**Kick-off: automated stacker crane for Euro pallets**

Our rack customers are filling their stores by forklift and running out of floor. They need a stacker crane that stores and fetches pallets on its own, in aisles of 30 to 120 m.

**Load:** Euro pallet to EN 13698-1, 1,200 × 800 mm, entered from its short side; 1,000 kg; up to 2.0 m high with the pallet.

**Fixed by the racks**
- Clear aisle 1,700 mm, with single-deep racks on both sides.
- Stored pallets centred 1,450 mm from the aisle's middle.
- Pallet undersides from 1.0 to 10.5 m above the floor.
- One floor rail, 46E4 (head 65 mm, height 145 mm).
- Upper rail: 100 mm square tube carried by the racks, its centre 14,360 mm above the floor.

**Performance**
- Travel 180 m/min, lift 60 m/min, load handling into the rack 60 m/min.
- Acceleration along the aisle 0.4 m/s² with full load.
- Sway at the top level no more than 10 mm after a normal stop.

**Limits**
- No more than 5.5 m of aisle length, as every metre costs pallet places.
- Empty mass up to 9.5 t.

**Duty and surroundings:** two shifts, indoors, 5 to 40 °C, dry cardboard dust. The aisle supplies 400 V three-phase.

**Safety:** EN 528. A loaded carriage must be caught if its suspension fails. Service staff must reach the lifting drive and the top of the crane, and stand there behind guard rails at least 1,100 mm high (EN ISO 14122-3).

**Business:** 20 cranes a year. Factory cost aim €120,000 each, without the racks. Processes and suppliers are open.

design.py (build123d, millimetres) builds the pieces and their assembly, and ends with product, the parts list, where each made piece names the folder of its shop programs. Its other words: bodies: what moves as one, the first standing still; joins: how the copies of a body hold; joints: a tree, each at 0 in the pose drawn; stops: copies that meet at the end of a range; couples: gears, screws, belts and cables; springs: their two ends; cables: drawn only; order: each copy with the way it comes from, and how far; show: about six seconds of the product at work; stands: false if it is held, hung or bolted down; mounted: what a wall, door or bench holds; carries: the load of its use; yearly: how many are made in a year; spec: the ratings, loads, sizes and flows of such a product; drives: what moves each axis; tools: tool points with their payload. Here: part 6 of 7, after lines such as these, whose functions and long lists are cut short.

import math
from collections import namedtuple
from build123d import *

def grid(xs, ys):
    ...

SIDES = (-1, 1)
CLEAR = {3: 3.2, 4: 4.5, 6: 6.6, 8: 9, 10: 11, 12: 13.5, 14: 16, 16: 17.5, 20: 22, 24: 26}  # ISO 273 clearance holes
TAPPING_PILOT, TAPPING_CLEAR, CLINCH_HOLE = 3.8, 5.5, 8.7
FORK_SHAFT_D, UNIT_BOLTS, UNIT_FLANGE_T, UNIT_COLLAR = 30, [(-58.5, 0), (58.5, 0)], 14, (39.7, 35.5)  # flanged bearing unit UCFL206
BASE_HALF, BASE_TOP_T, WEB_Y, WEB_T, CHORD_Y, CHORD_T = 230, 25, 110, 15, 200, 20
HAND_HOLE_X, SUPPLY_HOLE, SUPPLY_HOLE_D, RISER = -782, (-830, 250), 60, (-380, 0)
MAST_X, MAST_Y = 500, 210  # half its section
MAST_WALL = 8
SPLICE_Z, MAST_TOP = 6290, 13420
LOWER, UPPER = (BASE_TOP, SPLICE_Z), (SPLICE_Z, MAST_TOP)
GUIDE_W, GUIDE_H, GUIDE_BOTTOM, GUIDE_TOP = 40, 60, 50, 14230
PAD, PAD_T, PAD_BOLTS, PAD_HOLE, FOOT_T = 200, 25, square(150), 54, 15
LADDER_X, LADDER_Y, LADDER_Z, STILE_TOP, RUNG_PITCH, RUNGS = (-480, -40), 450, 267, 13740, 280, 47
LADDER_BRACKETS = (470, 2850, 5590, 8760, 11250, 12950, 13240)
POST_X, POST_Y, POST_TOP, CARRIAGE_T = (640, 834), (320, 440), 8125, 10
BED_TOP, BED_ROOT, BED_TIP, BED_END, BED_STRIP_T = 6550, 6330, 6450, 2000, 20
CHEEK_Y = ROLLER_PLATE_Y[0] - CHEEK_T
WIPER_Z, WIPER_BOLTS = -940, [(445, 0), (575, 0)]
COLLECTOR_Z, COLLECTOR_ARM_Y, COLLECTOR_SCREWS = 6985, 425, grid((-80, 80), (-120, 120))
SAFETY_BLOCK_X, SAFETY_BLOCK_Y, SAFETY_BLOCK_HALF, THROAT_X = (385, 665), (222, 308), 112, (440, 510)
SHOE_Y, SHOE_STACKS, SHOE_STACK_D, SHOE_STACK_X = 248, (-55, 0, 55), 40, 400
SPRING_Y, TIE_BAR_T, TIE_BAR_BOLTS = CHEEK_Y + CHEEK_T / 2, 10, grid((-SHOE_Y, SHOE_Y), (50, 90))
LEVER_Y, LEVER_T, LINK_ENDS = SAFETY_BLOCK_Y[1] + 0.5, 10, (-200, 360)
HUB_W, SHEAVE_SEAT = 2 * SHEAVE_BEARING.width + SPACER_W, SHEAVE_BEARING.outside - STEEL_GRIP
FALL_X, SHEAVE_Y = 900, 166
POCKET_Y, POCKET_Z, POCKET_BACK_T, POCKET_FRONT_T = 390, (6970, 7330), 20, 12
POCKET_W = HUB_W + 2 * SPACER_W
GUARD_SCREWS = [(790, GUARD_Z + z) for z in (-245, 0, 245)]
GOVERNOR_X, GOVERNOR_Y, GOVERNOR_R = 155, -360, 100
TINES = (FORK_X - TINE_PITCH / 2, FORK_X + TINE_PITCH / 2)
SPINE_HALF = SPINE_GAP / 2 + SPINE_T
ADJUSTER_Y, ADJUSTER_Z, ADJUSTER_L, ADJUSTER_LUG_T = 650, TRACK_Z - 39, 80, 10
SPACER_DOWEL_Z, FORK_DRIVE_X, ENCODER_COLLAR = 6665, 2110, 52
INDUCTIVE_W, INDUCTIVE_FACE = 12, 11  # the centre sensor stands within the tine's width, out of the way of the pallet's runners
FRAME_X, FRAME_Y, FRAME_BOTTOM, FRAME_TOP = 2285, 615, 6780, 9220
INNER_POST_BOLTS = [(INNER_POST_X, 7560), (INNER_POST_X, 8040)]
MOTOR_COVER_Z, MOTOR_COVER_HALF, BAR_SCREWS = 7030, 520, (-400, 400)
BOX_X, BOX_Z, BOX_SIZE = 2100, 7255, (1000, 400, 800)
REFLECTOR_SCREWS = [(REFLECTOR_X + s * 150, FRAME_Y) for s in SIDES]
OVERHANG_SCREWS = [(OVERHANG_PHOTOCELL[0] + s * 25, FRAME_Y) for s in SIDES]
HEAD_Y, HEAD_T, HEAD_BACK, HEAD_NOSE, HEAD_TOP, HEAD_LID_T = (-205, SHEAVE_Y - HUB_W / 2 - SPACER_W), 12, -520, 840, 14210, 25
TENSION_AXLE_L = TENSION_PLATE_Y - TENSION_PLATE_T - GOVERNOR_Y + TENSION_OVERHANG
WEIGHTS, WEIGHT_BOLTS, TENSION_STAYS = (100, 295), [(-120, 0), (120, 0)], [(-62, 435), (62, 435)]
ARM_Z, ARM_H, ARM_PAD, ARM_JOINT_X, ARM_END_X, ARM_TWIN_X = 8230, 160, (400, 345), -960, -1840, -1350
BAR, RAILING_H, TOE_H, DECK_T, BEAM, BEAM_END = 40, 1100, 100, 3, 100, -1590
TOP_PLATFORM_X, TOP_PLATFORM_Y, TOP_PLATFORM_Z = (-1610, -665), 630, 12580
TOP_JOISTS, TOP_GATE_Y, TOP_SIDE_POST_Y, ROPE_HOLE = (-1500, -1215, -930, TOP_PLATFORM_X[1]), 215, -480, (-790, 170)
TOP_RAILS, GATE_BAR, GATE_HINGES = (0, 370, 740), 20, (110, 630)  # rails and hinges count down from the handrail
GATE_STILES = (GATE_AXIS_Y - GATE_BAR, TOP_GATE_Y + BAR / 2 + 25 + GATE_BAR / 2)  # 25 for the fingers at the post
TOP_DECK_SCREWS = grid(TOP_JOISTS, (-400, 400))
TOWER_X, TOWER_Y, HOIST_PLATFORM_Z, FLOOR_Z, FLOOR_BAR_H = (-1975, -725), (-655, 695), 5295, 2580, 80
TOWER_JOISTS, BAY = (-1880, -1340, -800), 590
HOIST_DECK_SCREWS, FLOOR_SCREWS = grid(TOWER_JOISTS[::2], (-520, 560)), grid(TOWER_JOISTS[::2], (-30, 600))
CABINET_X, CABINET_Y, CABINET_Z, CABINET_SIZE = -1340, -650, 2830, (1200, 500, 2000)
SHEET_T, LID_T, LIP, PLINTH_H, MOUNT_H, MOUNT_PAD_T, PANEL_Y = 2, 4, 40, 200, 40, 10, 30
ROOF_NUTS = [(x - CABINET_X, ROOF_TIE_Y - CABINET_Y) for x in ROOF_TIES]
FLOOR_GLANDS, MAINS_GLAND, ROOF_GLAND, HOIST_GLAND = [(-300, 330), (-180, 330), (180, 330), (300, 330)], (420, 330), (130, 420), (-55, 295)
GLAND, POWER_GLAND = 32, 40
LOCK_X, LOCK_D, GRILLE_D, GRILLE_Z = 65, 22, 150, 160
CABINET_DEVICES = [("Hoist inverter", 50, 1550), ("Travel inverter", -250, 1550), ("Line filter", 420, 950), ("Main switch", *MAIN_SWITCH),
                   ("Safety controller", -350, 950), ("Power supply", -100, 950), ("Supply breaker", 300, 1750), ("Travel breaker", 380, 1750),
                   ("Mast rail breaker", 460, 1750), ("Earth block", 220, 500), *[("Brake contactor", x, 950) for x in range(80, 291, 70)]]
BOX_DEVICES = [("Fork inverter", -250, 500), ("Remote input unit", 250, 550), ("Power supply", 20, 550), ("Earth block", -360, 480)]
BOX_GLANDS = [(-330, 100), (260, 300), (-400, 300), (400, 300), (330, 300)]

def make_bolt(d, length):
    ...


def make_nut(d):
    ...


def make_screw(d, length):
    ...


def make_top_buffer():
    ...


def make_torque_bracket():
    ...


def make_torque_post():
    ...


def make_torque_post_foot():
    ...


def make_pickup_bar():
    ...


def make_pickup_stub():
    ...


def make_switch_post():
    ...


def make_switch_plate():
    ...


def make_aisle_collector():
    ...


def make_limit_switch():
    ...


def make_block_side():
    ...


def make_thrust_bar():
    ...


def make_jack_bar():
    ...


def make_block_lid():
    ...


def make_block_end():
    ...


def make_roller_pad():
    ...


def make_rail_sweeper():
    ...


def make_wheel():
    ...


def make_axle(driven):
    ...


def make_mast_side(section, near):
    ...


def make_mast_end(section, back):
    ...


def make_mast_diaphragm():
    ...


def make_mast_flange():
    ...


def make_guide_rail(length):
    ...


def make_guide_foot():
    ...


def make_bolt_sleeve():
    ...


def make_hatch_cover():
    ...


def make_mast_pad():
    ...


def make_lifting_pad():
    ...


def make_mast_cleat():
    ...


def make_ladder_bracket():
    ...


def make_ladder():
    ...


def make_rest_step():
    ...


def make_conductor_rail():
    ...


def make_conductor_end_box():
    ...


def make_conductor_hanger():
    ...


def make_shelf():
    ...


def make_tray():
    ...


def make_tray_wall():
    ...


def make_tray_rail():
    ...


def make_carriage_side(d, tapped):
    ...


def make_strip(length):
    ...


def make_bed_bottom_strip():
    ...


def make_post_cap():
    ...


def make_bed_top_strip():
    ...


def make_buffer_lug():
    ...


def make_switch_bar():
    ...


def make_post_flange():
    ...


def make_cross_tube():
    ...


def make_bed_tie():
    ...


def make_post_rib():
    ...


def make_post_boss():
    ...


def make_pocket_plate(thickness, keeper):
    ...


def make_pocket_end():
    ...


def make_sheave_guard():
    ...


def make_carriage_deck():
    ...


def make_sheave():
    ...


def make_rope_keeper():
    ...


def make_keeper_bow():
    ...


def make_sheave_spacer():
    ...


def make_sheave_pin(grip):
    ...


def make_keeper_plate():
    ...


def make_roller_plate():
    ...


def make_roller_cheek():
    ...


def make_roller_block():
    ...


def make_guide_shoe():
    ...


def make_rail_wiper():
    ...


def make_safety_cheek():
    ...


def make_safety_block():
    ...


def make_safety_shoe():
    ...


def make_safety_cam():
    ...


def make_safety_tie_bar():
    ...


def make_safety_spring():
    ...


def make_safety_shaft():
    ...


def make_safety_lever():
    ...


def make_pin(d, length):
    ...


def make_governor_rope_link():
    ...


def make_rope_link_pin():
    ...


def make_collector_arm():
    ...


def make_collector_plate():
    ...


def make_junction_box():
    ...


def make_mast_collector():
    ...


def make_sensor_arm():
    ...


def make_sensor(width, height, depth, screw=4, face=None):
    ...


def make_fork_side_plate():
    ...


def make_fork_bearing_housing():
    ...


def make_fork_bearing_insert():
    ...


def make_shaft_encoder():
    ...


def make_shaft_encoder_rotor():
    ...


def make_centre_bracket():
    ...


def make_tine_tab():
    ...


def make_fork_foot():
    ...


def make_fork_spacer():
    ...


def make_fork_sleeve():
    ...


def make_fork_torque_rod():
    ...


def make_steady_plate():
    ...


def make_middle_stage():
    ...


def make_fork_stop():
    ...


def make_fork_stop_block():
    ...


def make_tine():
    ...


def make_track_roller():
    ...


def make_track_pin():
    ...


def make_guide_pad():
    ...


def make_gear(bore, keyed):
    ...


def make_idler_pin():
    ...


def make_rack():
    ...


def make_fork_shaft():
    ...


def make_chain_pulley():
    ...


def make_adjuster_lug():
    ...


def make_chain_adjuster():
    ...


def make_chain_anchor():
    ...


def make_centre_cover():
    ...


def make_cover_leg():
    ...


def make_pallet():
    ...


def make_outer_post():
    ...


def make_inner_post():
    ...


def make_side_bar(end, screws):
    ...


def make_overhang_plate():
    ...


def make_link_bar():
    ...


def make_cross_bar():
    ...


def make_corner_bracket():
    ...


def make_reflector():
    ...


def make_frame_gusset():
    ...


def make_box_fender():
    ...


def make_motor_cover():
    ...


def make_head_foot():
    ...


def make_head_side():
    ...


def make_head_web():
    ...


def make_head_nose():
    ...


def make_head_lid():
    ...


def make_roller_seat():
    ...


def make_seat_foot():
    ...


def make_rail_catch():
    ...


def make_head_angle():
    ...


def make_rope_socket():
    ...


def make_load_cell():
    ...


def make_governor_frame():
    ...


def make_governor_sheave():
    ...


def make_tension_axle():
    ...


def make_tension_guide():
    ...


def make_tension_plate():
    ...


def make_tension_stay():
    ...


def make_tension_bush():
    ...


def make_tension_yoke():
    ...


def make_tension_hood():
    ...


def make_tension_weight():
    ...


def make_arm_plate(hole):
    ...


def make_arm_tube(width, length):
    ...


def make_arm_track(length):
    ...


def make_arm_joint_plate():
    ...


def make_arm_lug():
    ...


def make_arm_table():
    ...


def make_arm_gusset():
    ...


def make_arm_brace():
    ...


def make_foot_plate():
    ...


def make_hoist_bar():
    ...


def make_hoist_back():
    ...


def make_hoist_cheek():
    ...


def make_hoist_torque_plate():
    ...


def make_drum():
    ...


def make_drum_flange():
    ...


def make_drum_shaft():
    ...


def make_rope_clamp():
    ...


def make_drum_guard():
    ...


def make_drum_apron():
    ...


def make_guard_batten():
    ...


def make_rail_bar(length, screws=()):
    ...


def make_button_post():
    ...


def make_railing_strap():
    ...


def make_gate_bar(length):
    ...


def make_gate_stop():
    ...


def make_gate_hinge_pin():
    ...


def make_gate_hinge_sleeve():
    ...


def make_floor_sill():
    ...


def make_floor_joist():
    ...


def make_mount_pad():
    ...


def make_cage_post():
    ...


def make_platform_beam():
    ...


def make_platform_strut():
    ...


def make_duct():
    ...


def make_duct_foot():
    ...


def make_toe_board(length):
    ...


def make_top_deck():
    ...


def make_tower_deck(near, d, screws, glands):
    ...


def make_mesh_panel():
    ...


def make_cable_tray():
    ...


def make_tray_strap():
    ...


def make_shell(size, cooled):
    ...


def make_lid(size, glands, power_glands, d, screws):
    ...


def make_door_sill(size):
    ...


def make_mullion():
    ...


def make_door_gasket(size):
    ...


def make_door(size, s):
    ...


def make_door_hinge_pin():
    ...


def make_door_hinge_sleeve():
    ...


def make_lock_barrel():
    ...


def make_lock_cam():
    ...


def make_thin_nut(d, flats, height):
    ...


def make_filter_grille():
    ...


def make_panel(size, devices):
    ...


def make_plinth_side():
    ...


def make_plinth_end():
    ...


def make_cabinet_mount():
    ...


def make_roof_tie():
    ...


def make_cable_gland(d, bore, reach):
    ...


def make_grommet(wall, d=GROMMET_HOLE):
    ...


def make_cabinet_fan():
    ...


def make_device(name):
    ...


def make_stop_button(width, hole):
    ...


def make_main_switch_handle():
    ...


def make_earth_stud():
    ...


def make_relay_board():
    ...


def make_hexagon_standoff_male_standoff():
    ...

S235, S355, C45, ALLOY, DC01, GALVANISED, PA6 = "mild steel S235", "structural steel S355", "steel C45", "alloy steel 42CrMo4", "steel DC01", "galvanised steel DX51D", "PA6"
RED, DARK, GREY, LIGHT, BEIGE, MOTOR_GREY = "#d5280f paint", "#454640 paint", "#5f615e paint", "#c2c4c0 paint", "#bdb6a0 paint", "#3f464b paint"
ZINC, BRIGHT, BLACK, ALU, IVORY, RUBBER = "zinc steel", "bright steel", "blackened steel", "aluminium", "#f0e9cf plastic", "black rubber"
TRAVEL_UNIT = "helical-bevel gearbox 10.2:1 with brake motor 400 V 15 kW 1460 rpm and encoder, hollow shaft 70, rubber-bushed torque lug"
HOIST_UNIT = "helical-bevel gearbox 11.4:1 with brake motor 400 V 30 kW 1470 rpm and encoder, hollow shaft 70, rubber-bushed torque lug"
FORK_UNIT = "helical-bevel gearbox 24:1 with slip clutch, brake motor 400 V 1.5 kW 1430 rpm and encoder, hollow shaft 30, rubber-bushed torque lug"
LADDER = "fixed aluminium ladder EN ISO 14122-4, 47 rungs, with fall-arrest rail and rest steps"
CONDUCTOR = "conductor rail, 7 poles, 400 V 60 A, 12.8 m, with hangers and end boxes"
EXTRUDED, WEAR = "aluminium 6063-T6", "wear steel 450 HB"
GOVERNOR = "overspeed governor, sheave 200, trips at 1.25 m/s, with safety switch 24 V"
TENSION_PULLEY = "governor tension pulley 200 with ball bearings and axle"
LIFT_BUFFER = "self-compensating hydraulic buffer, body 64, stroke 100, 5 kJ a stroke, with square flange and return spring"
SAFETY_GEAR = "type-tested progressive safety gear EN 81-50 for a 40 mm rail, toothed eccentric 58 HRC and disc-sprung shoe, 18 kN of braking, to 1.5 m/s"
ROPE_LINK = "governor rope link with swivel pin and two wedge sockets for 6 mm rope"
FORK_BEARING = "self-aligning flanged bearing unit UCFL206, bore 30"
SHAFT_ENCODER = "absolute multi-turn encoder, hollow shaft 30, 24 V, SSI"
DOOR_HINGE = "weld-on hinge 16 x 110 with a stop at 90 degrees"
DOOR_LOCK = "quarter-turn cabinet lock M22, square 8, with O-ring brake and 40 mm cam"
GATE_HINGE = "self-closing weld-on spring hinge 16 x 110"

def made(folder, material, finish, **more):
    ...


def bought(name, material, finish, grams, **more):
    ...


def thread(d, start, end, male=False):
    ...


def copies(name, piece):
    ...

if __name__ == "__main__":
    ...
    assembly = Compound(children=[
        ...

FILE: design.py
        *copies("Top buffer", make_top_buffer()),  # Top buffer
        *copies("Torque bracket", make_torque_bracket()),  # Torque bracket
        *copies("Torque post", make_torque_post()),  # Torque post
        *copies("Torque post foot", make_torque_post_foot()),  # Torque post foot
        *copies("Pickup bar", make_pickup_bar()),  # Pickup bar
        *copies("Pickup stub", make_pickup_stub()),  # Pickup stub
        *copies("Switch post", make_switch_post()),  # Switch post
        *copies("Switch plate", make_switch_plate()),  # Switch plate
        *copies("Aisle collector", make_aisle_collector()),  # Aisle collector
        *copies("Limit switch", make_limit_switch()),  # Limit switch
        *copies("Block side", make_block_side()),  # Block side
        *copies("Block lid", make_block_lid()),  # Block lid
        *copies("Block end", make_block_end()),  # Block end
        *copies("Thrust bar", make_thrust_bar()),  # Thrust bar
        *copies("Jack bar", make_jack_bar()),  # Jack bar
        *copies("Roller pad", make_roller_pad()),  # Roller pad
        *copies("Rail sweeper", make_rail_sweeper()),  # Rail sweeper
        *copies("Wheel", make_wheel()),  # Wheel
        *copies("Idler axle", make_axle(False)),  # Idler axle
        *copies("Drive axle", make_axle(True)),  # Drive axle
        *copies("Lower mast near side", make_mast_side(LOWER, True)),  # Lower mast near side
        *copies("Lower mast far side", make_mast_side(LOWER, False)),  # Lower mast far side
        *copies("Upper mast near side", make_mast_side(UPPER, True)),  # Upper mast near side
        *copies("Upper mast far side", make_mast_side(UPPER, False)),  # Upper mast far side
        *copies("Lower mast back", make_mast_end(LOWER, True)),  # Lower mast back
        *copies("Lower mast front", make_mast_end(LOWER, False)),  # Lower mast front
        *copies("Upper mast back", make_mast_end(UPPER, True)),  # Upper mast back
        *copies("Upper mast front", make_mast_end(UPPER, False)),  # Upper mast front
        *copies("Mast diaphragm", make_mast_diaphragm()),  # Mast diaphragm
        *copies("Mast flange", make_mast_flange()),  # Mast flange
        *copies("Lower guide rail", make_guide_rail((SPLICE_Z - GUIDE_BOTTOM) / 2)),  # Lower guide rail
        *copies("Upper guide rail", make_guide_rail((GUIDE_TOP - SPLICE_Z) / 2)),  # Upper guide rail
        *copies("Guide foot", make_guide_foot()),  # Guide foot
        *copies("Bolt sleeve", make_bolt_sleeve()),  # Bolt sleeve
        *copies("Splice dowel", make_pin(16, 50)),  # Splice dowel
        *copies("Hatch cover", make_hatch_cover()),  # Hatch cover
        *copies("Mast pad", make_mast_pad()),  # Mast pad
        *copies("Lifting pad", make_lifting_pad()),  # Lifting pad
        *copies("Mast cleat", make_mast_cleat()),  # Mast cleat
        *copies("Ladder bracket", make_ladder_bracket()),  # Ladder bracket
        *copies("Ladder", make_ladder()),  # Ladder
        *copies("Rest step", make_rest_step()),  # Rest step
        *copies("Conductor rail", make_conductor_rail()),  # Conductor rail
        *copies("Conductor end box", make_conductor_end_box()),  # Conductor end box
        *copies("Conductor hanger", make_conductor_hanger()),  # Conductor hanger
        *copies("Shelf", make_shelf()),  # Shelf
        *copies("Tray", make_tray()),  # Tray
        *copies("Tray wall", make_tray_wall()),  # Tray wall
        *copies("Tray rail", make_tray_rail()),  # Tray rail
        *copies("Carriage outer side", make_carriage_side(6, GUARD_SCREWS)),  # Carriage outer side
        *copies("Carriage inner side", make_carriage_side(8, INNER_POST_BOLTS)),  # Carriage inner side
        *copies("Post strip", make_strip(POST_TOP - CARRIAGE_T - BED_TOP)),  # Post strip
        *copies("Bed bottom strip", make_bed_bottom_strip()),  # Bed bottom strip
        *copies("Post cap", make_post_cap()),  # Post cap
        *copies("Bed top strip", make_bed_top_strip()),  # Bed top strip
        *copies("Buffer lug", make_buffer_lug()),  # Buffer lug
        *copies("Switch bar", make_switch_bar()),  # Switch bar
        *copies("Post flange", make_post_flange()),  # Post flange
        *copies("Cross tube", make_cross_tube()),  # Cross tube
        *copies("Bed tie", make_bed_tie()),  # Bed tie
        *copies("Post rib", make_post_rib()),  # Post rib
        *copies("Post boss", make_post_boss()),  # Post boss
        *copies("Pocket back", make_pocket_plate(POCKET_BACK_T, True)),  # Pocket back
        *copies("Pocket front", make_pocket_plate(POCKET_FRONT_T, False)),  # Pocket front
        *copies("Pocket end", make_pocket_end()),  # Pocket end
        *copies("Sheave guard", make_sheave_guard()),  # Sheave guard
        *copies("Carriage deck", make_carriage_deck()),  # Carriage deck
        *copies("Sheave", make_sheave()),  # Sheave
        *copies("Rope keeper", make_rope_keeper()),  # Rope keeper
        *copies("Keeper bow", make_keeper_bow()),  # Keeper bow
        *copies("Sheave spacer", make_sheave_spacer()),  # Sheave spacer
        *copies("Carriage sheave pin", make_sheave_pin(POCKET_BACK_T + POCKET_W + POCKET_FRONT_T)),  # Carriage sheave pin
        *copies("Head sheave pin", make_sheave_pin(SHEAVE_Y + HUB_W / 2 - HEAD_Y[0])),  # Head sheave pin
        *copies("Keeper plate", make_keeper_plate()),  # Keeper plate
        *copies("Roller plate", make_roller_plate()),  # Roller plate
        *copies("Roller cheek", make_roller_cheek()),  # Roller cheek
        *copies("Roller block", make_roller_block()),  # Roller block
        *copies("Guide shoe", make_guide_shoe()),  # Guide shoe
        *copies("Rail wiper", make_rail_wiper()),  # Rail wiper
        *copies("Safety cheek", make_safety_cheek()),  # Safety cheek
        *copies("Safety block", make_safety_block()),  # Safety block
        *copies("Safety shoe", make_safety_shoe()),  # Safety shoe
        *copies("Safety cam", make_safety_cam()),  # Safety cam
        *copies("Safety tie bar", make_safety_tie_bar()),  # Safety tie bar
        *copies("Safety spring", make_safety_spring()),  # Safety spring
        *copies("Safety shaft", make_safety_shaft()),  # Safety shaft
        *copies("Safety lever", make_safety_lever()),  # Safety lever
        *copies("Lever pin", make_pin(6, 40)),  # Lever pin
        *copies("Dowel pin", make_pin(12, 40)),  # Dowel pin
        *copies("Pulley pin", make_pin(10, 18)),  # Pulley pin
        *copies("Governor rope link", make_governor_rope_link()),  # Governor rope link
        *copies("Rope link pin", make_rope_link_pin()),  # Rope link pin
        *copies("Collector arm", make_collector_arm()),  # Collector arm
        *copies("Collector plate", make_collector_plate()),  # Collector plate
        *copies("Junction box", make_junction_box()),  # Junction box
        *copies("Mast collector", make_mast_collector()),  # Mast collector
        *copies("Sensor arm", make_sensor_arm()),  # Sensor arm
        *copies("Height reader", make_sensor(60, 72, 60)),  # Height reader
        *copies("Range finder", make_sensor(110, 72, 70)),  # Range finder
        *copies("Gear sensor", make_sensor(30, 72, 42)),  # Gear sensor
        *copies("Inductive sensor", make_sensor(INDUCTIVE_W, 72, 38, face=INDUCTIVE_FACE)),  # Inductive sensor
        *copies("Lift switch", make_sensor(30, 72, 97)),  # Lift switch
        *copies("Switch magnet", make_sensor(30, 72, 82)),  # Switch magnet
        *copies("Photocell", make_sensor(30, 60, 25, 6)),  # Photocell
        *copies("Fork side plate", make_fork_side_plate()),  # Fork side plate
        *copies("Fork bearing housing", make_fork_bearing_housing()),  # Fork bearing housing
        *copies("Fork bearing insert", make_fork_bearing_insert()),  # Fork bearing insert
        *copies("Shaft encoder", make_shaft_encoder()),  # Shaft encoder
        *copies("Shaft encoder rotor", make_shaft_encoder_rotor()),  # Shaft encoder rotor
        *copies("Centre bracket", make_centre_bracket()),  # Centre bracket
        *copies("Fork foot", make_fork_foot()),  # Fork foot
        *copies("Fork spacer", make_fork_spacer()),  # Fork spacer
        *copies("Fork sleeve", make_fork_sleeve()),  # Fork sleeve
        *copies("Fork torque rod", make_fork_torque_rod()),  # Fork torque rod
        *copies("Steady plate", make_steady_plate()),  # Steady plate
        *copies("Middle stage", make_middle_stage()),  # Middle stage
        *copies("Fork stop", make_fork_stop()),  # Fork stop
        *copies("Fork stop block", make_fork_stop_block()),  # Fork stop block
        *copies("Tine", make_tine()),  # Tine
        *copies("Tine tab", make_tine_tab()),  # Tine tab
        *copies("Track roller", make_track_roller()),  # Track roller
        *copies("Track pin", make_track_pin()),  # Track pin
        *copies("Guide pad", make_guide_pad()),  # Guide pad
        *copies("Idler gear", make_gear(28, False)),  # Idler gear
        *copies("Pinion", make_gear(FORK_SHAFT_D, True)),  # Pinion
        *copies("Idler pin", make_idler_pin()),  # Idler pin
        *copies("Rack", make_rack()),  # Rack
        *copies("Fork shaft", make_fork_shaft()),  # Fork shaft
        *copies("Chain pulley", make_chain_pulley()),  # Chain pulley
        *copies("Adjuster lug", make_adjuster_lug()),  # Adjuster lug
        *copies("Chain adjuster", make_chain_adjuster()),  # Chain adjuster
        *copies("Chain anchor", make_chain_anchor()),  # Chain anchor
        *copies("Centre cover", make_centre_cover()),  # Centre cover
        *copies("Cover leg", make_cover_leg()),  # Cover leg
        *copies("Pallet", make_pallet()),  # Pallet
        *copies("Outer post", make_outer_post()),  # Outer post
        *copies("Inner post", make_inner_post()),  # Inner post
        *copies("Top bar", make_side_bar(POST_X[1], REFLECTOR_SCREWS)),  # Top bar
        *copies("Foot bar", make_side_bar(TINES[1] + SPINE_HALF, OVERHANG_SCREWS)),  # Foot bar
        *copies("Overhang plate", make_overhang_plate()),  # Overhang plate
        *copies("Link bar", make_link_bar()),  # Link bar
        *copies("Cross bar", make_cross_bar()),  # Cross bar
        *copies("Frame gusset", make_frame_gusset()),  # Frame gusset
        *copies("Corner bracket", make_corner_bracket()),  # Corner bracket
        *copies("Reflector", make_reflector()),  # Reflector
        *copies("Box fender", make_box_fender()),  # Box fender
        *copies("Motor cover", make_motor_cover()),  # Motor cover
        *copies("Head foot", make_head_foot()),  # Head foot
        *copies("Head side", make_head_side()),  # Head side
        *copies("Head web", make_head_web()),  # Head web
        *copies("Head nose", make_head_nose()),  # Head nose
        *copies("Head lid", make_head_lid()),  # Head lid
        *copies("Roller seat", make_roller_seat()),  # Roller seat
        *copies("Seat foot", make_seat_foot()),  # Seat foot
        *copies("Rail catch", make_rail_catch()),  # Rail catch
        *copies("Head angle", make_head_angle()),  # Head angle
        *copies("Rope socket", make_rope_socket()),  # Rope socket
        *copies("Load cell", make_load_cell()),  # Load cell
        *copies("Governor frame", make_governor_frame()),  # Governor frame
        *copies("Governor sheave", make_governor_sheave()),  # Governor sheave
        *copies("Tension pulley", make_governor_sheave()),  # Tension pulley
        *copies("Tension axle", make_tension_axle()),  # Tension axle
        *copies("Tension guide", make_tension_guide()),  # Tension guide
        *copies("Tension plate", make_tension_plate()),  # Tension plate
        *copies("Tension stay", make_tension_stay()),  # Tension stay
        *copies("Tension bush", make_tension_bush()),  # Tension bush
        *copies("Tension yoke", make_tension_yoke()),  # Tension yoke
        *copies("Tension hood", make_tension_hood()),  # Tension hood
        *copies("Tension weight", make_tension_weight()),  # Tension weight
        *copies("Arm pad", make_arm_plate(16)),  # Arm pad
        *copies("Arm foot", make_arm_plate(CLEAR[16])),  # Arm foot
        *copies("Arm root", make_arm_tube(120, -ARM_JOINT_X - FOOT_T - MAST_X - 2 * PAD_T)),  # Arm root
        *copies("Arm beam", make_arm_tube(80, ARM_JOINT_X - ARM_END_X)),  # Arm beam
        *copies("Arm twin", make_arm_tube(80, ARM_TWIN_X - ARM_END_X)),  # Arm twin
        *copies("Arm track", make_arm_track(ARM_JOINT_X - ARM_END_X)),  # Arm track
        *copies("Twin track", make_arm_track(ARM_TWIN_X - ARM_END_X)),  # Twin track
        *copies("Arm joint plate", make_arm_joint_plate()),  # Arm joint plate
        *copies("Arm lug", make_arm_lug()),  # Arm lug
        *copies("Arm table", make_arm_table()),  # Arm table
        *copies("Arm gusset", make_arm_gusset()),  # Arm gusset
        *copies("Arm brace", make_arm_brace()),  # Arm brace
        *copies("Foot plate", make_foot_plate()),  # Foot plate
        *copies("Hoist bar", make_hoist_bar()),  # Hoist bar
        *copies("Hoist back", make_hoist_back()),  # Hoist back
        *copies("Hoist cheek", make_hoist_cheek()),  # Hoist cheek
        *copies("Hoist torque plate", make_hoist_torque_plate()),  # Hoist torque plate
        *copies("Drum", make_drum()),  # Drum
        *copies("Drum flange", make_drum_flange()),  # Drum flange
        *copies("Drum shaft", make_drum_shaft()),  # Drum shaft
        *copies("Rope clamp", make_rope_clamp()),  # Rope clamp
        *copies("Drum guard", make_drum_guard()),  # Drum guard
        *copies("Drum apron", make_drum_apron()),  # Drum apron
        *copies("Guard batten", make_guard_batten()),  # Guard batten
        *copies("Railing post", make_rail_bar(RAILING_H)),  # Railing post
        *copies("Button post", make_button_post()),  # Button post
        *copies("Railing strap", make_railing_strap()),  # Railing strap
        *copies("Top side rail", make_rail_bar(TOP_PLATFORM_X[1] - TOP_PLATFORM_X[0] - BAR)),  # Top side rail
        *copies("Top sill", make_rail_bar(TOP_PLATFORM_X[1] - TOP_PLATFORM_X[0] + BAR)),  # Top sill
        *copies("Top end rail", make_rail_bar(2 * TOP_PLATFORM_Y - BAR)),  # Top end rail
        *copies("Top joist", make_rail_bar(2 * TOP_PLATFORM_Y - BAR, [TOP_PLATFORM_Y - y for _, y in TOP_DECK_SCREWS[:2]])),  # Top joist
        *copies("Short rail", make_rail_bar(TOP_PLATFORM_Y + TOP_SIDE_POST_Y - BAR)),  # Short rail
        *copies("Bay rail", make_rail_bar(BAY - BAR)),  # Bay rail
        *copies("Wide bay rail", make_rail_bar(TOWER_Y[1] - TOWER_Y[0] - BAY - 2.5 * BAR)),  # Wide bay rail
        *copies("Platform sill", make_rail_bar(TOWER_X[1] - TOWER_X[0] + BAR)),  # Platform sill
        *copies("Platform joist", make_rail_bar(TOWER_Y[1] - TOWER_Y[0] - BAR, [TOWER_Y[1] - y for _, y in HOIST_DECK_SCREWS[:2]])),  # Platform joist
        *copies("Gate bar", make_gate_bar(GATE_STILES[0] - GATE_STILES[1] - GATE_BAR)),  # Gate bar
        *copies("Gate stile", make_gate_bar(TOP_RAILS[-1] + GATE_BAR)),  # Gate stile
        *copies("Gate stop", make_gate_stop()),  # Gate stop
        *copies("Gate hinge pin", make_gate_hinge_pin()),  # Gate hinge pin
        *copies("Gate hinge sleeve", make_gate_hinge_sleeve()),  # Gate hinge sleeve
        *copies("Floor sill", make_floor_sill()),  # Floor sill
        *copies("Floor joist", make_floor_joist()),  # Floor joist
        *copies("Mount pad", make_mount_pad()),  # Mount pad
        *copies("Cage post", make_cage_post()),  # Cage post
        *copies("Platform beam", make_platform_beam()),  # Platform beam
        *copies("Platform strut", make_platform_strut()),  # Platform strut
        *copies("Duct", make_duct()),  # Duct
        *copies("Duct foot", make_duct_foot()),  # Duct foot
        *copies("Top side toe board", make_toe_board(TOP_PLATFORM_X[1] - TOP_PLATFORM_X[0] - BAR)),  # Top side toe board
        *copies("Top end toe board", make_toe_board(2 * TOP_PLATFORM_Y - BAR)),  # Top end toe board
        *copies("Bay toe board", make_toe_board(BAY - BAR)),  # Bay toe board
        *copies("Wide bay toe board", make_toe_board(TOWER_Y[1] - TOWER_Y[0] - BAY - 2.5 * BAR)),  # Wide bay toe board
        *copies("Top deck", make_top_deck()),  # Top deck
        *copies("Hoist deck", make_tower_deck(TOWER_Y[0], TAPPING_CLEAR, HOIST_DECK_SCREWS, [HOIST_GLAND])),  # Hoist deck
        *copies("Cage floor", make_tower_deck(CABINET_Y + CABINET_SIZE[1], CLEAR[4], FLOOR_SCREWS, [])),  # Cage floor
        *copies("Mesh panel", make_mesh_panel()),  # Mesh panel
        *copies("Cable tray", make_cable_tray()),  # Cable tray
        *copies("Tray strap", make_tray_strap()),  # Tray strap
        *copies("Cabinet shell", make_shell(CABINET_SIZE, True)),  # Cabinet shell
        *copies("Box shell", make_shell(BOX_SIZE, False)),  # Box shell
        *copies("Cabinet floor", make_lid(CABINET_SIZE, FLOOR_GLANDS, [MAINS_GLAND], 0, [])),  # Cabinet floor
        *copies("Cabinet roof", make_lid(CABINET_SIZE, [ROOF_GLAND], [HOIST_GLAND], CLEAR[10], ROOF_NUTS)),  # Cabinet roof
        *copies("Box floor", make_lid(BOX_SIZE, BOX_GLANDS, [], CLEAR[8], grid(BAR_SCREWS, [FRAME_X - BOX_X]))),  # Box floor
        *copies("Box roof", make_lid(BOX_SIZE, [], [], CLEAR[8], grid(BAR_SCREWS, [FRAME_X - BOX_X]))),  # Box roof
        *copies("Cabinet door", make_door(CABINET_SIZE, -1)),  # Cabinet door
        *copies("Switch door", make_door(CABINET_SIZE, 1)),  # Switch door
        *copies("Box door", make_door(BOX_SIZE, -1)),  # Box door
        *copies("Mullion", make_mullion()),  # Mullion
        *copies("Door hinge pin", make_door_hinge_pin()),  # Door hinge pin
        *copies("Door hinge sleeve", make_door_hinge_sleeve()),  # Door hinge sleeve
        *copies("Lock barrel", make_lock_barrel()),  # Lock barrel
        *copies("Lock cam", make_lock_cam()),  # Lock cam
        *copies("Lock nut", make_thin_nut(LOCK_D, 27, 6)),  # Lock nut
        *copies("Filter grille", make_filter_grille()),  # Filter grille
        *copies("Box gasket", make_door_gasket(BOX_SIZE)),  # Box gasket
        *copies("Box sill", make_door_sill(BOX_SIZE)),  # Box sill
        *copies("Cabinet gasket", make_door_gasket(CABINET_SIZE)),  # Cabinet gasket
        *copies("Cabinet sill", make_door_sill(CABINET_SIZE)),  # Cabinet sill
        *copies("Cabinet panel", make_panel(CABINET_SIZE, CABINET_DEVICES)),  # Cabinet panel
        *copies("Box panel", make_panel(BOX_SIZE, BOX_DEVICES)),  # Box panel
        *copies("Plinth side", make_plinth_side()),  # Plinth side
        *copies("Plinth end", make_plinth_end()),  # Plinth end
        *copies("Cabinet mount", make_cabinet_mount()),  # Cabinet mount
        *copies("Roof tie", make_roof_tie()),  # Roof tie
        *copies("Cable gland", make_cable_gland(GLAND, 21, 9)),  # Cable gland
        *copies("Power gland", make_cable_gland(POWER_GLAND, 32, 14)),  # Power gland
        *copies("Gland nut", make_thin_nut(POWER_GLAND, 50, 7)),  # Gland nut
        *copies("Cover grommet", make_grommet(2)),  # Cover grommet
        *copies("Duct grommet", make_grommet(4)),  # Duct grommet
        *copies("Deck grommet", make_grommet(5, POWER_GLAND)),  # Deck grommet
        *copies("Mast grommet", make_grommet(MAST_WALL)),  # Mast grommet
        *copies("Supply grommet", make_grommet(MAST_WALL, SUPPLY_HOLE_D)),  # Supply grommet
        *copies("Web grommet", make_grommet(WEB_T, SUPPLY_HOLE_D)),  # Web grommet
        *copies("Cabinet fan", make_cabinet_fan()),  # Cabinet fan
        *copies("Hoist inverter", make_device("Hoist inverter")),  # Hoist inverter
        *copies("Travel inverter", make_device("Travel inverter")),  # Travel inverter
        *copies("Fork inverter", make_device("Fork inverter")),  # Fork inverter
        *copies("Line filter", make_device("Line filter")),  # Line filter
        *copies("Main switch", make_device("Main switch")),  # Main switch
        *copies("Safety controller", make_device("Safety controller")),  # Safety controller
        *copies("Remote input unit", make_device("Remote input unit")),  # Remote input unit
        *copies("Power supply", make_device("Power supply")),  # Power supply
        *copies("Brake contactor", make_device("Brake contactor")),  # Brake contactor
        *copies("Supply breaker", make_device("Supply breaker")),  # Supply breaker
        *copies("Travel breaker", make_device("Travel breaker")),  # Travel breaker
        *copies("Mast rail breaker", make_device("Mast rail breaker")),  # Mast rail breaker
        *copies("Earth block", make_device("Earth block")),  # Earth block
        *copies("Braking resistor", make_device("Braking resistor")),  # Braking resistor
        *copies("Stop button", make_stop_button(68, TAPPING_CLEAR)),  # Stop button
        *copies("Head stop button", make_stop_button(44, CLEAR[4])),  # Head stop button
        *copies("Main switch handle", make_main_switch_handle()),  # Main switch handle
        *copies("Earth stud", make_earth_stud()),  # Earth stud
        *copies("Relay board", make_relay_board()),  # Relay board
        *copies("Board standoff", make_hexagon_standoff_male_standoff()),  # Board standoff
        *copies("Bolt M8x16", make_bolt(8, 16)),  # Bolt M8x16
        *copies("Bolt M8x25", make_bolt(8, 25)),  # Bolt M8x25
        *copies("Bolt M8x55", make_bolt(8, 55)),  # Bolt M8x55
        *copies("Bolt M10x16", make_bolt(10, 16)),  # Bolt M10x16
        *copies("Bolt M10x30", make_bolt(10, 30)),  # Bolt M10x30
        *copies("Bolt M10x70", make_bolt(10, 70)),  # Bolt M10x70
        *copies("Bolt M12x25", make_bolt(12, 25)),  # Bolt M12x25
        *copies("Bolt M12x30", make_bolt(12, 30)),  # Bolt M12x30
        *copies("Bolt M12x40", make_bolt(12, 40)),  # Bolt M12x40
        *copies("Bolt M12x60", make_bolt(12, 60)),  # Bolt M12x60
        *copies("Bolt M12x80", make_bolt(12, 80)),  # Bolt M12x80
        *copies("Bolt M14x25", make_bolt(14, 25)),  # Bolt M14x25
        *copies("Bolt M16x35", make_bolt(16, 35)),  # Bolt M16x35
        *copies("Bolt M16x45", make_bolt(16, 45)),  # Bolt M16x45
        *copies("Bolt M16x50", make_bolt(16, 50)),  # Bolt M16x50
        *copies("Bolt M20x50", make_bolt(20, 50)),  # Bolt M20x50
        *copies("Bolt M20x75", make_bolt(20, 75)),  # Bolt M20x75
        *copies("Bolt M20x110", make_bolt(20, 110)),  # Bolt M20x110
        *copies("Bolt M24x80", make_bolt(24, 80)),  # Bolt M24x80
        *copies("Bolt M24x120", make_bolt(24, 120)),  # Bolt M24x120
        *copies("Nut M6", make_nut(6)),  # Nut M6
        *copies("Nut M10", make_nut(10)),  # Nut M10
        *copies("Nut M12", make_nut(12)),  # Nut M12
        *copies("Nut M16", make_nut(16)),  # Nut M16
        *copies("Nut M20", make_nut(20)),  # Nut M20
        *copies("Nut M24", make_nut(24)),  # Nut M24
        *copies("Screw M3x6", make_screw(3, 6)),  # Screw M3x6
        *copies("Screw M4x10", make_screw(4, 10)),  # Screw M4x10
        *copies("Screw M6x12", make_screw(6, 12)),  # Screw M6x12
        *copies("Screw M6x16", make_screw(6, 16)),  # Screw M6x16
        *copies("Screw M6x30", make_screw(6, 30)),  # Screw M6x30
        *copies("Screw M8x20", make_screw(8, 20)),  # Screw M8x20
        *copies("Screw M8x35", make_screw(8, 35)),  # Screw M8x35

        *copies("Screw M10x35", make_screw(10, 35)),  # Screw M10x35
    ])

product = {
    "name": "Single-mast pallet stacker crane",
    "yearly": 20,
    "pieces": {
        "Tapping screw": {"bought": "TAPPING 4.8x13"},
        "Clinch nut": {"bought": "CLINCH M6"},
        "Set screw": {"bought": "ISO4026 M6x6"},
        "Roller bolt": bought("hex flange bolt M20 x 60, class 10.9, DIN 6921", "steel", ZINC, 240, threads=[thread(20, (0, 0, 0), (0, 0, -60), True)]),
        "Wheel key": bought("parallel key DIN6885 A 28 x 16 x 70, steel C45", C45, BRIGHT, 225),
        "Drive key": bought("parallel key DIN6885 A 20 x 12 x 160, steel C45", C45, BRIGHT, 293),
        "Fork key": bought("parallel key DIN6885 A 8 x 7 x 90, steel C45", C45, BRIGHT, 39),
        "Pinion key": bought("parallel key DIN6885 B 8 x 7 x 50, steel C45", C45, BRIGHT, 22),
        "Axle bearing inner ring": bought("spherical roller bearing 22216, 80 x 140 x 33", "bearing steel", BRIGHT, 950),
        "Roller bearing inner ring": bought("double-row ball bearing 3207-2RS, 35 x 72 x 27", "bearing steel", BRIGHT, 180),
        "Sheave bearing inner ring": bought("ball bearing 6212-2RS, 60 x 110 x 22", "bearing steel", BRIGHT, 330),
        "Axle bearing outer ring": bought("spherical roller bearing 22216, 80 x 140 x 33", "bearing steel", BRIGHT, 1150),
        "Roller bearing outer ring": bought("double-row ball bearing 3207-2RS, 35 x 72 x 27", "bearing steel", BRIGHT, 260),
        "Sheave bearing outer ring": bought("ball bearing 6212-2RS, 60 x 110 x 22", "bearing steel", BRIGHT, 460),
        "Axle seal": bought("rotary shaft seal 95 x 125 x 12, type A, nbr", "rubber", RUBBER, 110),
        "Cover seal": bought("rotary shaft seal 80 x 100 x 10, type A, nbr", "rubber", RUBBER, 62),
        "Roller circlip": bought("bore circlip DIN 472 72 x 2.5, groove 75 x 2.65", "spring steel", "blackened spring steel", 20, flexible=True),
        "Pin circlip": bought("shaft circlip DIN 471 25 x 1.2, groove 23.9 x 1.3", "spring steel", "blackened spring steel", 2, flexible=True),
        "Track circlip": bought("shaft circlip DIN 471 12 x 1, groove 11.5 x 1.1", "spring steel", "blackened spring steel", 0.6, flexible=True),
        "Eccentric circlip": bought("shaft circlip DIN 471 35 x 1.5, groove 33 x 1.6", "spring steel", "blackened spring steel", 4, flexible=True),
        "Plain bush": bought("wrapped composite bush 25 x 28 x 20", "bronze", "bronze", 19),
        "Pulley bush": bought("wrapped composite bush 10 x 12 x 8", "bronze", "bronze", 2),
        "Rail roller": made("rail_roller", PA6, IVORY),
        "Head roller": made("head_roller", PA6, IVORY),
        "Roller hub": made("roller_hub", C45, ZINC),
        "Side roller": made("side_roller", ALLOY, BRIGHT),
        "Face roller": made("face_roller", ALLOY, BRIGHT),
        "Eccentric bush": made("eccentric_bush", C45, BLACK),
        "Eccentric pin": made("eccentric_pin", C45, BLACK),
        "Bearing housing": made("bearing_housing", C45, ZINC),
        "Bearing cover": made("bearing_cover", C45, ZINC),
        "Open bearing cover": made("open_bearing_cover", C45, ZINC),
        "Shaft end plate": made("shaft_end_plate", S235, ZINC),
        "Travel gearbox": bought(TRAVEL_UNIT, "cast iron", MOTOR_GREY, 62000),
        "Hoist gearbox": bought(HOIST_UNIT, "cast iron", DARK, 130000),
        "Fork gearbox": bought(FORK_UNIT, "cast iron", MOTOR_GREY, 9000),
        "Travel gearbox output": bought(TRAVEL_UNIT, "steel", BRIGHT, 18000),
        "Hoist gearbox output": bought(HOIST_UNIT, "steel", BRIGHT, 40000),
        "Fork gearbox output": bought(FORK_UNIT, "steel", BRIGHT, 2200),
        "Travel torque bush": bought(TRAVEL_UNIT, "rubber", RUBBER, 450),
        "Hoist torque bush": bought(HOIST_UNIT, "rubber", RUBBER, 450),
        "Fork torque bush": bought(FORK_UNIT, "rubber", RUBBER, 130),
        "Travel motor stator": bought(TRAVEL_UNIT, "aluminium", MOTOR_GREY, 62000),
        "Hoist motor stator": bought(HOIST_UNIT, "cast iron", DARK, 150000),
        "Fork motor stator": bought(FORK_UNIT, "aluminium", MOTOR_GREY, 11000),
        "Travel motor rotor": bought(TRAVEL_UNIT, "steel", BRIGHT, 28000),
        "Hoist motor rotor": bought(HOIST_UNIT, "steel", BRIGHT, 70000),
        "Fork motor rotor": bought(FORK_UNIT, "steel", BRIGHT, 5500),
        "Travel motor brake": bought(TRAVEL_UNIT, "steel", BLACK, 13000),
        "Hoist motor brake": bought(HOIST_UNIT, "steel", BLACK, 32000),
        "Fork motor brake": bought(FORK_UNIT, "steel", BLACK, 3000),
        "Travel motor encoder": bought(TRAVEL_UNIT, "aluminium", ALU, 500),
        "Hoist motor encoder": bought(HOIST_UNIT, "aluminium", ALU, 800),
        "Fork motor encoder": bought(FORK_UNIT, "aluminium", ALU, 300),
        "Travel motor cowl": bought(TRAVEL_UNIT, "steel", MOTOR_GREY, 3000),
        "Hoist motor cowl": bought(HOIST_UNIT, "steel", DARK, 6000),
        "Fork motor cowl": bought(FORK_UNIT, "steel", MOTOR_GREY, 700),
        "Floor rail": bought("crane rail 46E4, 6 m", "steel", DARK, 281000),
        "End sole plate": made("end_sole_plate", S235, DARK),
        "Sole plate": made("sole_plate", S235, DARK),
        "Joint sole plate": made("joint_sole_plate", S235, DARK),
        "Rail end stop": made("rail_end_stop", S235, DARK),
        "Rail packer": made("rail_packer", S235, DARK),
        "Rail hook": made("rail_hook", S235, DARK),
        "Rail clip": bought("forged rail clip for M16", "steel", ZINC, 950),
        "Long anchor stud": {"bought": "ROD M16x230"},
        "Anchor stud": {"bought": "ROD M16x150"},
        "Top rail": made("top_rail", S235, DARK),
        "Base top": made("base_top", S355, RED),
        "Base web": made("base_web", S355, RED),
        "Base rib": made("base_rib", S355, RED),
        "Base belly": made("base_belly", S355, RED),
        "Base chord": made("base_chord", S355, RED),
        "Outrigger rib": made("outrigger_rib", S355, RED),
        "Knee plate": made("knee_plate", S355, RED),
        "Base end flange": made("base_end_flange", S355, RED),
        "Block flange": made("block_flange", S355, DARK),
        "Jack plate": made("jack_plate", S355, RED),
        "Buffer foot": made("buffer_foot", S235, LIGHT),
        "Buffer stool": made("buffer_stool", S235, LIGHT),
        "Lift buffer": bought(LIFT_BUFFER, "steel", ZINC, 4000),
        "Lift buffer plunger": bought(LIFT_BUFFER, "steel", BLACK, 800),
        "Top buffer": bought("rubber buffer 60 x 70, stud M12", "rubber", RUBBER, 300, threads=[thread(12, (0, 0, 0), (0, 0, -20), True)]),
        "Torque bracket": made("torque_bracket", S235, DARK),
        "Torque post": made("torque_post", S355, DARK),
        "Torque post foot": made("torque_post_foot", S355, DARK),
        "Pickup bar": made("pickup_bar", S235, GREY),
        "Pickup stub": made("pickup_stub", S235, GREY),
        "Switch post": made("switch_post", S235, GREY),
        "Switch plate": made("switch_plate", S235, GREY),
        "Aisle collector": bought("current collector, 4 poles, 400 V 100 A, sprung arms", "PA6", "#8b8f92 plastic", 3200),
        "Limit switch": bought("safety limit switch with roller plunger, 2 NC, 24 V", "zinc", GREY, 280),
        "Block side": made("block_side", S355, DARK),
        "Block lid": made("block_lid", S355, DARK),
        "Block end": made("block_end", S355, DARK),
        "Thrust bar": made("thrust_bar", S355, GREY),
        "Jack bar": made("jack_bar", S355, ZINC),
        "Roller pad": made("roller_pad", S355, DARK),
        "Rail sweeper": made("rail_sweeper", S355, ZINC),
        "Wheel": made("wheel", ALLOY, BRIGHT),
        "Idler axle": made("idler_axle", ALLOY, BRIGHT),
        "Drive axle": made("drive_axle", ALLOY, BRIGHT),
        "Lower mast near side": made("lower_mast_near_side", S355, RED),
        "Lower mast far side": made("lower_mast_far_side", S355, RED),
        "Upper mast near side": made("upper_mast_near_side", S355, RED),
        "Upper mast far side": made("upper_mast_far_side", S355, RED),
        "Lower mast back": made("lower_mast_back", S355, RED),
        "Lower mast front": made("lower_mast_front", S355, RED),
        "Upper mast back": made("upper_mast_back", S355, RED),
        "Upper mast front": made("upper_mast_front", S355, RED),
        "Mast diaphragm": made("mast_diaphragm", S355, RED),
        "Mast flange": made("mast_flange", S355, RED),
        "Lower guide rail": made("lower_guide_rail", S355, BRIGHT),
        "Upper guide rail": made("upper_guide_rail", S355, BRIGHT),
        "Guide foot": made("guide_foot", S355, BRIGHT),
        "Bolt sleeve": made("bolt_sleeve", C45, ZINC),
        "Splice dowel": {"bought": "ISO2338 16x50"},
        "Hatch cover": made("hatch_cover", S235, RED),
        "Mast pad": made("mast_pad", S355, RED),
        "Lifting pad": made("lifting_pad", S355, RED),
        "Mast cleat": made("mast_cleat", S355, RED),
        "Ladder bracket": made("ladder_bracket", S355, RED),
        "Ladder": bought(LADDER, "aluminium", ALU, 62000, threads=[thread(10, (x, LADDER_Y, z), (x - 25 * s, LADDER_Y, z)) for s, x in zip(SIDES, LADDER_X) for z in LADDER_BRACKETS]),
        "Rest step": bought(LADDER, "aluminium", ALU, 2500),
        "Conductor rail": bought(CONDUCTOR, "PVC", "#14300f plastic", 48000),
        "Conductor end box": bought(CONDUCTOR, "PVC", "#b9bab4 plastic", 400),
        "Conductor hanger": bought(CONDUCTOR, "steel", ZINC, 380),
        "Shelf": made("shelf", GALVANISED, ZINC),
        "Tray": made("tray", DC01, LIGHT),
        "Tray wall": made("tray_wall", DC01, LIGHT),
        "Tray rail": made("tray_rail", "aluminium 6063-T6", ALU),
        "Carriage outer side": made("carriage_outer_side", S355, RED),
        "Carriage inner side": made("carriage_inner_side", S355, RED),
        "Post strip": made("post_strip", S355, RED),
        "Bed bottom strip": made("bed_bottom_strip", S355, RED),
        "Post cap": made("post_cap", S355, RED),
        "Bed top strip": made("bed_top_strip", S355, RED),
        "Buffer lug": made("buffer_lug", S355, RED),
        "Switch bar": made("switch_bar", S355, RED),
        "Post flange": made("post_flange", S355, RED),
        "Cross tube": made("cross_tube", S355, RED),
        "Bed tie": made("bed_tie", S355, RED),
        "Post rib": made("post_rib", S355, RED),
        "Post boss": made("post_boss", S355, RED),
        "Pocket back": made("pocket_back", S355, RED),
        "Pocket front": made("pocket_front", S355, RED),
        "Pocket end": made("pocket_end", S355, RED),
        "Sheave guard": made("sheave_guard", DC01, BEIGE),
        "Carriage deck": made("carriage_deck", "aluminium 5052-H32", ALU),
        "Sheave": bought("rope sheave 500 for 12 mm rope, groove DIN 15061, cast polyamide on a steel hub bored 110 N7", PA6, IVORY, 14000),
        "Rope keeper": made("rope_keeper", S355, DARK),
        "Keeper bow": made("keeper_bow", S355, DARK),
        "Sheave spacer": made("sheave_spacer", C45, BLACK),
        "Carriage sheave pin": made("carriage_sheave_pin", ALLOY, ZINC),
        "Head sheave pin": made("head_sheave_pin", ALLOY, ZINC),
        "Keeper plate": made("keeper_plate", S235, ZINC),
        "Roller plate": made("roller_plate", S355, DARK),
        "Roller cheek": made("roller_cheek", S355, DARK),
        "Roller block": made("roller_block", S355, DARK),
        "Guide shoe": made("guide_shoe", S355, DARK),
        "Rail wiper": bought("felt wiper for a 40 mm guide rail, in its holder", "aluminium", DARK, 320, threads=[thread(10, (x, 0, CHEEK_Y), (x, 0, CHEEK_Y - 20)) for x, _ in WIPER_BOLTS]),
        "Safety cheek": made("safety_cheek", S355, DARK),
        "Safety block": bought(SAFETY_GEAR, "steel", DARK, 26000, threads=[thread(10, (SAFETY_BLOCK_X[1], s * z, SHOE_Y), (SAFETY_BLOCK_X[1] - 25, s * z, SHOE_Y)) for _, z in TIE_BAR_BOLTS[:2] for s in SIDES]),
        "Safety shoe": bought(SAFETY_GEAR, "steel", BLACK, 1800),
        "Safety cam": bought(SAFETY_GEAR, "steel", BLACK, 3000),
        "Safety tie bar": made("safety_tie_bar", S235, DARK),
        "Safety spring": made("safety_spring", "spring steel", "blackened spring steel"),
        "Safety shaft": made("safety_shaft", S355, ZINC),
        "Safety lever": made("safety_lever", S235, ZINC),
        "Lever pin": bought("spring pin ISO 8752 6 x 40, heavy", "spring steel", BLACK, 6),
        "Dowel pin": {"bought": "ISO2338 12x40"},
        "Pulley pin": {"bought": "ISO2338 10x18"},
        "Governor rope link": bought(ROPE_LINK, "steel", ZINC, 3200),
        "Rope link pin": bought(ROPE_LINK, "steel", ZINC, 170, threads=[thread(12, (0, 0, -GOVERNOR_Y - LEVER_Y - LEVER_T), (0, 0, -GOVERNOR_Y - LEVER_Y - LEVER_T - 25))]),
        "Collector arm": made("collector_arm", S235, DARK),
        "Collector plate": made("collector_plate", S235, DARK),
        "Junction box": bought("junction box 50 x 160 x 40 with 7 terminals, 400 V 16 A", "PC", "#b9bab4 plastic", 220),
        "Mast collector": bought("current collector, 7 poles, 400 V 40 A, sprung shoes", "PA6", "#b9bab4 plastic", 2400, threads=[thread(8, (x, y, 0), (x, y, 12)) for x, y in COLLECTOR_SCREWS]),
        "Sensor arm": made("sensor_arm", S235, LIGHT),
        "Height reader": bought("barcode position reader, 24 V, SSI", "zinc", "#b9bab4 plastic", 450),
        "Range finder": bought("laser range finder with optical data link, 24 V, 120 m", "zinc", "#b9bab4 plastic", 800),
        "Gear sensor": bought("fail-safe inductive sensor, 8 mm, 24 V", "PA6", "#b9bab4 plastic", 130),
        "Inductive sensor": bought("fail-safe inductive sensor, slim build, flush, range 6 mm, 24 V", "PA6", "#b9bab4 plastic", 60),
        "Lift switch": bought("bistable magnetic safety switch, 25 mm, 24 V, on its pedestal", "PA6", "#b9bab4 plastic", 260),
        "Switch magnet": bought("switching magnet on its pedestal", "PA6", "#8b8f92 plastic", 240),
        "Photocell": bought("photoelectric sensor, 24 V, PNP", "PA6", "#b9bab4 plastic", 80),
        "Fork side plate": made("fork_side_plate", S355, GREY),
        "Fork bearing housing": bought(FORK_BEARING, "cast iron", GREY, 620),
        "Fork bearing insert": bought(FORK_BEARING, "bearing steel", BRIGHT, 280, threads=[thread(6, (-UNIT_COLLAR[0] / 2, 0, UNIT_COLLAR[1]), (-FORK_SHAFT_D / 2, 0, UNIT_COLLAR[1]))]),
        "Shaft encoder": bought(SHAFT_ENCODER, "aluminium", ALU, 450),
        "Shaft encoder rotor": bought(SHAFT_ENCODER, "stainless steel", BRIGHT, 250, threads=[thread(6, (-20, 0, ENCODER_COLLAR), (-FORK_SHAFT_D / 2, 0, ENCODER_COLLAR))]),
        "Centre bracket": made("centre_bracket", S355, GREY),
        "Fork foot": made("fork_foot", S355, GREY),
        "Fork spacer": made("fork_spacer", S355, GREY),
        "Fork sleeve": made("fork_sleeve", C45, BLACK),
        "Fork torque rod": made("fork_torque_rod", S355, GREY),
        "Steady plate": made("steady_plate", S355, GREY),
        "Middle stage": made("middle_stage", WEAR, ZINC),
        "Fork stop": made("fork_stop", WEAR, ZINC),
        "Fork stop block": made("fork_stop_block", S355, GREY),
        "Tine": made("tine", S355, LIGHT),
        "Tine tab": made("tine_tab", S355, LIGHT),
        "Track roller": bought("yoke track roller NATV12-PP, 12 x 32 x 15, full complement", "bearing steel", BRIGHT, 72),
        "Track pin": made("track_pin", ALLOY, BLACK),
        "Guide pad": made("guide_pad", "acetal (POM)", "white plastic"),
        "Idler gear": made("idler_gear", C45, BLACK),
        "Pinion": made("pinion", C45, BLACK),
        "Idler pin": made("idler_pin", ALLOY, ZINC),
        "Rack": made("rack", C45, BRIGHT),
        "Fork shaft": made("fork_shaft", "hardened shaft steel", BRIGHT),
        "Chain pulley": made("chain_pulley", C45, BLACK),
        "Adjuster lug": made("adjuster_lug", S355, GREY),
        "Chain adjuster": bought("chain anchor bolt M10 x 80 for leaf chain LL0822", "steel", ZINC, 50, threads=[thread(10, (0, 0, 15 - ADJUSTER_L / 2), (0, 0, ADJUSTER_L / 2), True)]),
        "Chain anchor": bought("weld-on anchor block for leaf chain LL0822", "steel", LIGHT, 40),
        "Centre cover": made("centre_cover", GALVANISED, ZINC),
        "Cover leg": made("cover_leg", S235, DARK),
        "Pallet": bought("Euro pallet EN 13698-1, 1200 x 800", "pine", "pine", 24000, prop=True),
        "Outer post": made("outer_post", EXTRUDED, ALU),
        "Inner post": made("inner_post", EXTRUDED, ALU),
        "Top bar": made("top_bar", EXTRUDED, ALU),
        "Foot bar": made("foot_bar", EXTRUDED, ALU),
        "Overhang plate": made("overhang_plate", "aluminium 5052-H32", ALU),
        "Link bar": made("link_bar", EXTRUDED, ALU),
        "Cross bar": made("cross_bar", EXTRUDED, ALU),
        "Frame gusset": made("frame_gusset", "aluminium 5052-H32", ALU),
        "Corner bracket": bought("die-cast corner bracket 86 x 86 for 45 mm profile", "aluminium", ALU, 200),
        "Reflector": bought("retro-reflector strip 420 x 57 in its holder", "acrylic", "white plastic", 300),
        "Box fender": made("box_fender", "aluminium 5052-H32", ALU),
        "Motor cover": made("motor_cover", GALVANISED, ZINC),
        "Head foot": made("head_foot", S355, LIGHT),
        "Head side": made("head_side", S355, DARK),
        "Head web": made("head_web", S355, DARK),
        "Head nose": made("head_nose", S355, DARK),
        "Head lid": made("head_lid", S355, DARK),
        "Roller seat": made("roller_seat", S355, DARK),
        "Seat foot": made("seat_foot", S355, DARK),
        "Rail catch": made("rail_catch", S235, ZINC),
        "Head angle": made("head_angle", S235, ZINC),
        "Rope socket": bought("wedge socket EN 13411-7 for 12 mm rope, eye rod M24", "steel", ZINC, 4200, threads=[thread(24, (0, 0, 130), (0, 0, -100), True)]),
        "Load cell": bought("ring load cell 30 kN with overload and slack-rope outputs, 24 V", "stainless steel", BRIGHT, 900),
        "Governor frame": bought(GOVERNOR, "steel", ZINC, 7000),
        "Governor sheave": bought(GOVERNOR, "cast iron", GREY, 5000),
        "Tension pulley": bought(TENSION_PULLEY, "PA6", GREY, 1200),
        "Tension axle": bought(TENSION_PULLEY, "steel", ZINC, 1300, threads=[thread(16, (0, 0, 0), (0, 0, 30)), thread(16, (0, 0, TENSION_AXLE_L), (0, 0, TENSION_AXLE_L - 30))]),
        "Tension guide": made("tension_guide", S355, RED),
        "Tension plate": made("tension_plate", S235, DARK),
        "Tension stay": made("tension_stay", S235, DARK),
        "Tension bush": made("tension_bush", "brass C360", "brass"),
        "Tension yoke": made("tension_yoke", S235, DARK),
        "Tension hood": made("tension_hood", GALVANISED, ZINC),
        "Tension weight": bought("governor tension weight, barytes concrete, 36 kg", "concrete", DARK, 36000, threads=[thread(12, (x, 0, 0), (x, 0, 30)) for x, _ in WEIGHT_BOLTS]),
        "Arm pad": made("arm_pad", S355, RED),
        "Arm foot": made("arm_foot", S235, DARK),
        "Arm root": made("arm_root", S235, DARK),
        "Arm beam": made("arm_beam", S235, DARK),
        "Arm twin": made("arm_twin", S235, DARK),
        "Arm track": made("arm_track", S235, LIGHT),
        "Twin track": made("twin_track", S235, DARK),
        "Arm joint plate": made("arm_joint_plate", S235, DARK),
        "Arm lug": made("arm_lug", S235, DARK),
        "Arm table": made("arm_table", S235, GREY),
        "Arm gusset": made("arm_gusset", S235, DARK),
        "Arm brace": made("arm_brace", S235, DARK),
        "Foot plate": made("foot_plate", S235, GREY),
        "Hoist bar": made("hoist_bar", S355, RED),
        "Hoist back": made("hoist_back", S355, DARK),
        "Hoist cheek": made("hoist_cheek", S355, DARK),
        "Hoist torque plate": made("hoist_torque_plate", S355, LIGHT),
        "Drum": made("drum", S355, BRIGHT),
        "Drum flange": made("drum_flange", S355, BRIGHT),
        "Drum shaft": made("drum_shaft", S355, BRIGHT),
        "Rope clamp": bought("drum rope clamp for 12 mm rope", "steel", ZINC, 165),
        "Drum guard": made("drum_guard", GALVANISED, ZINC),
        "Drum apron": made("drum_apron", GALVANISED, ZINC),
        "Guard batten": made("guard_batten", S235, ZINC),
        "Railing post": made("railing_post", S235, GREY),
        "Button post": made("button_post", S235, GREY),
        "Railing strap": made("railing_strap", S235, GREY),
        "Top side rail": made("top_side_rail", S235, GREY),
        "Top sill": made("top_sill", S235, GREY),
        "Top end rail": made("top_end_rail", S235, GREY),
        "Top joist": made("top_joist", S235, GREY),
        "Short rail": made("short_rail", S235, GREY),
        "Bay rail": made("bay_rail", S235, GREY),
        "Wide bay rail": made("wide_bay_rail", S235, GREY),
        "Platform sill": made("platform_sill", S235, GREY),
        "Platform joist": made("platform_joist", S235, GREY),
        "Gate bar": made("gate_bar", S235, GREY),
        "Gate stile": made("gate_stile", S235, GREY),
        "Gate stop": made("gate_stop", S235, GREY),
        "Gate hinge pin": bought(GATE_HINGE, "steel", BRIGHT, 130),
        "Gate hinge sleeve": bought(GATE_HINGE, "steel", BRIGHT, 60),
        "Floor sill": made("floor_sill", S235, DARK),
        "Floor joist": made("floor_joist", S235, DARK),
        "Mount pad": made("mount_pad", S235, DARK),
        "Cage post": made("cage_post", S235, LIGHT),
        "Platform beam": made("platform_beam", S235, GREY),
        "Platform strut": made("platform_strut", S235, DARK),
        "Duct": made("duct", S235, DARK),
        "Duct foot": made("duct_foot", S235, GREY),
        "Top side toe board": made("top_side_toe_board", S235, GREY),
        "Top end toe board": made("top_end_toe_board", S235, GREY),
        "Bay toe board": made("bay_toe_board", S235, DARK),
        "Wide bay toe board": made("wide_bay_toe_board", S235, DARK),
        "Top deck": made("top_deck", "aluminium 5052-H32", ALU),
        "Hoist deck": made("hoist_deck", "aluminium 5052-H32", ALU),
        "Cage floor": made("cage_floor", "aluminium 5052-H32", ALU),
        "Mesh panel": made("mesh_panel", DC01, "#9c9c94 paint"),
        "Cable tray": made("cable_tray", DC01, GREY),
        "Tray strap": made("tray_strap", S235, GREY),
        "Cabinet shell": made("cabinet_shell", DC01, LIGHT),
        "Box shell": made("box_shell", DC01, LIGHT),
        "Cabinet floor": made("cabinet_floor", DC01, LIGHT),
        "Cabinet roof": made("cabinet_roof", DC01, LIGHT),
        "Box floor": made("box_floor", DC01, LIGHT),
        "Box roof": made("box_roof", DC01, LIGHT),
        "Cabinet door": made("cabinet_door", DC01, LIGHT),
        "Switch door": made("switch_door", DC01, LIGHT),
        "Box door": made("box_door", DC01, LIGHT),
        "Mullion": made("mullion", DC01, LIGHT),
        "Door hinge pin": bought(DOOR_HINGE, "steel", BRIGHT, 130),
        "Door hinge sleeve": bought(DOOR_HINGE, "steel", BRIGHT, 55),
        "Lock barrel": bought(DOOR_LOCK, "zinc", ZINC, 55, threads=[thread(LOCK_D, (0, 0, -SHEET_T), (0, 0, 8), True)]),
        "Lock cam": bought(DOOR_LOCK, "steel", ZINC, 45),
        "Lock nut": bought("thin hexagon nut M22 x 1.5, 27 across flats", "steel", ZINC, 12, threads=[thread(LOCK_D, (0, 0, 0), (0, 0, 6))]),
        "Filter grille": bought("snap-in filter grille for a 150 mm hole", "ABS", "light grey plastic", 70),
        "Box gasket": bought("self-adhesive EPDM foam strip 15 x 4.5, 3.4 m", "foam", "black foam", 34),
        "Box sill": made("box_sill", DC01, LIGHT),
        "Cabinet gasket": bought("self-adhesive EPDM foam strip 15 x 4.5, 5 m", "foam", "black foam", 50),
        "Cabinet sill": made("cabinet_sill", DC01, LIGHT),
        "Cabinet panel": made("cabinet_panel", DC01, LIGHT),
        "Box panel": made("box_panel", DC01, LIGHT),
        "Plinth side": made("plinth_side", S235, DARK),
        "Plinth end": made("plinth_end", S235, DARK),
        "Cabinet mount": bought("rubber buffer mount 50 x 40 M10, stud 28 mm and tapped hole", "rubber", RUBBER, 175, threads=[thread(10, (0, 0, 0), (0, 0, -28), True), thread(10, (0, 0, MOUNT_H), (0, 0, MOUNT_H - 13))]),
        "Roof tie": made("roof_tie", S235, LIGHT),
        "Cable gland": bought("screw-in cable entry M32 x 1.5 with multi-hole sealing insert", "PA6", "light grey plastic", 32, threads=[thread(32, (0, 0, 0), (0, 0, -9), True)]),
        "Power gland": bought("cable gland M40 x 1.5 for cables of 22 to 32 mm", "PA6", "light grey plastic", 55, threads=[thread(POWER_GLAND, (0, 0, 0), (0, 0, -14), True)]),
        "Gland nut": bought("lock nut M40 x 1.5 for a cable gland", "PA6", "light grey plastic", 8, threads=[thread(POWER_GLAND, (0, 0, 0), (0, 0, 7))]),
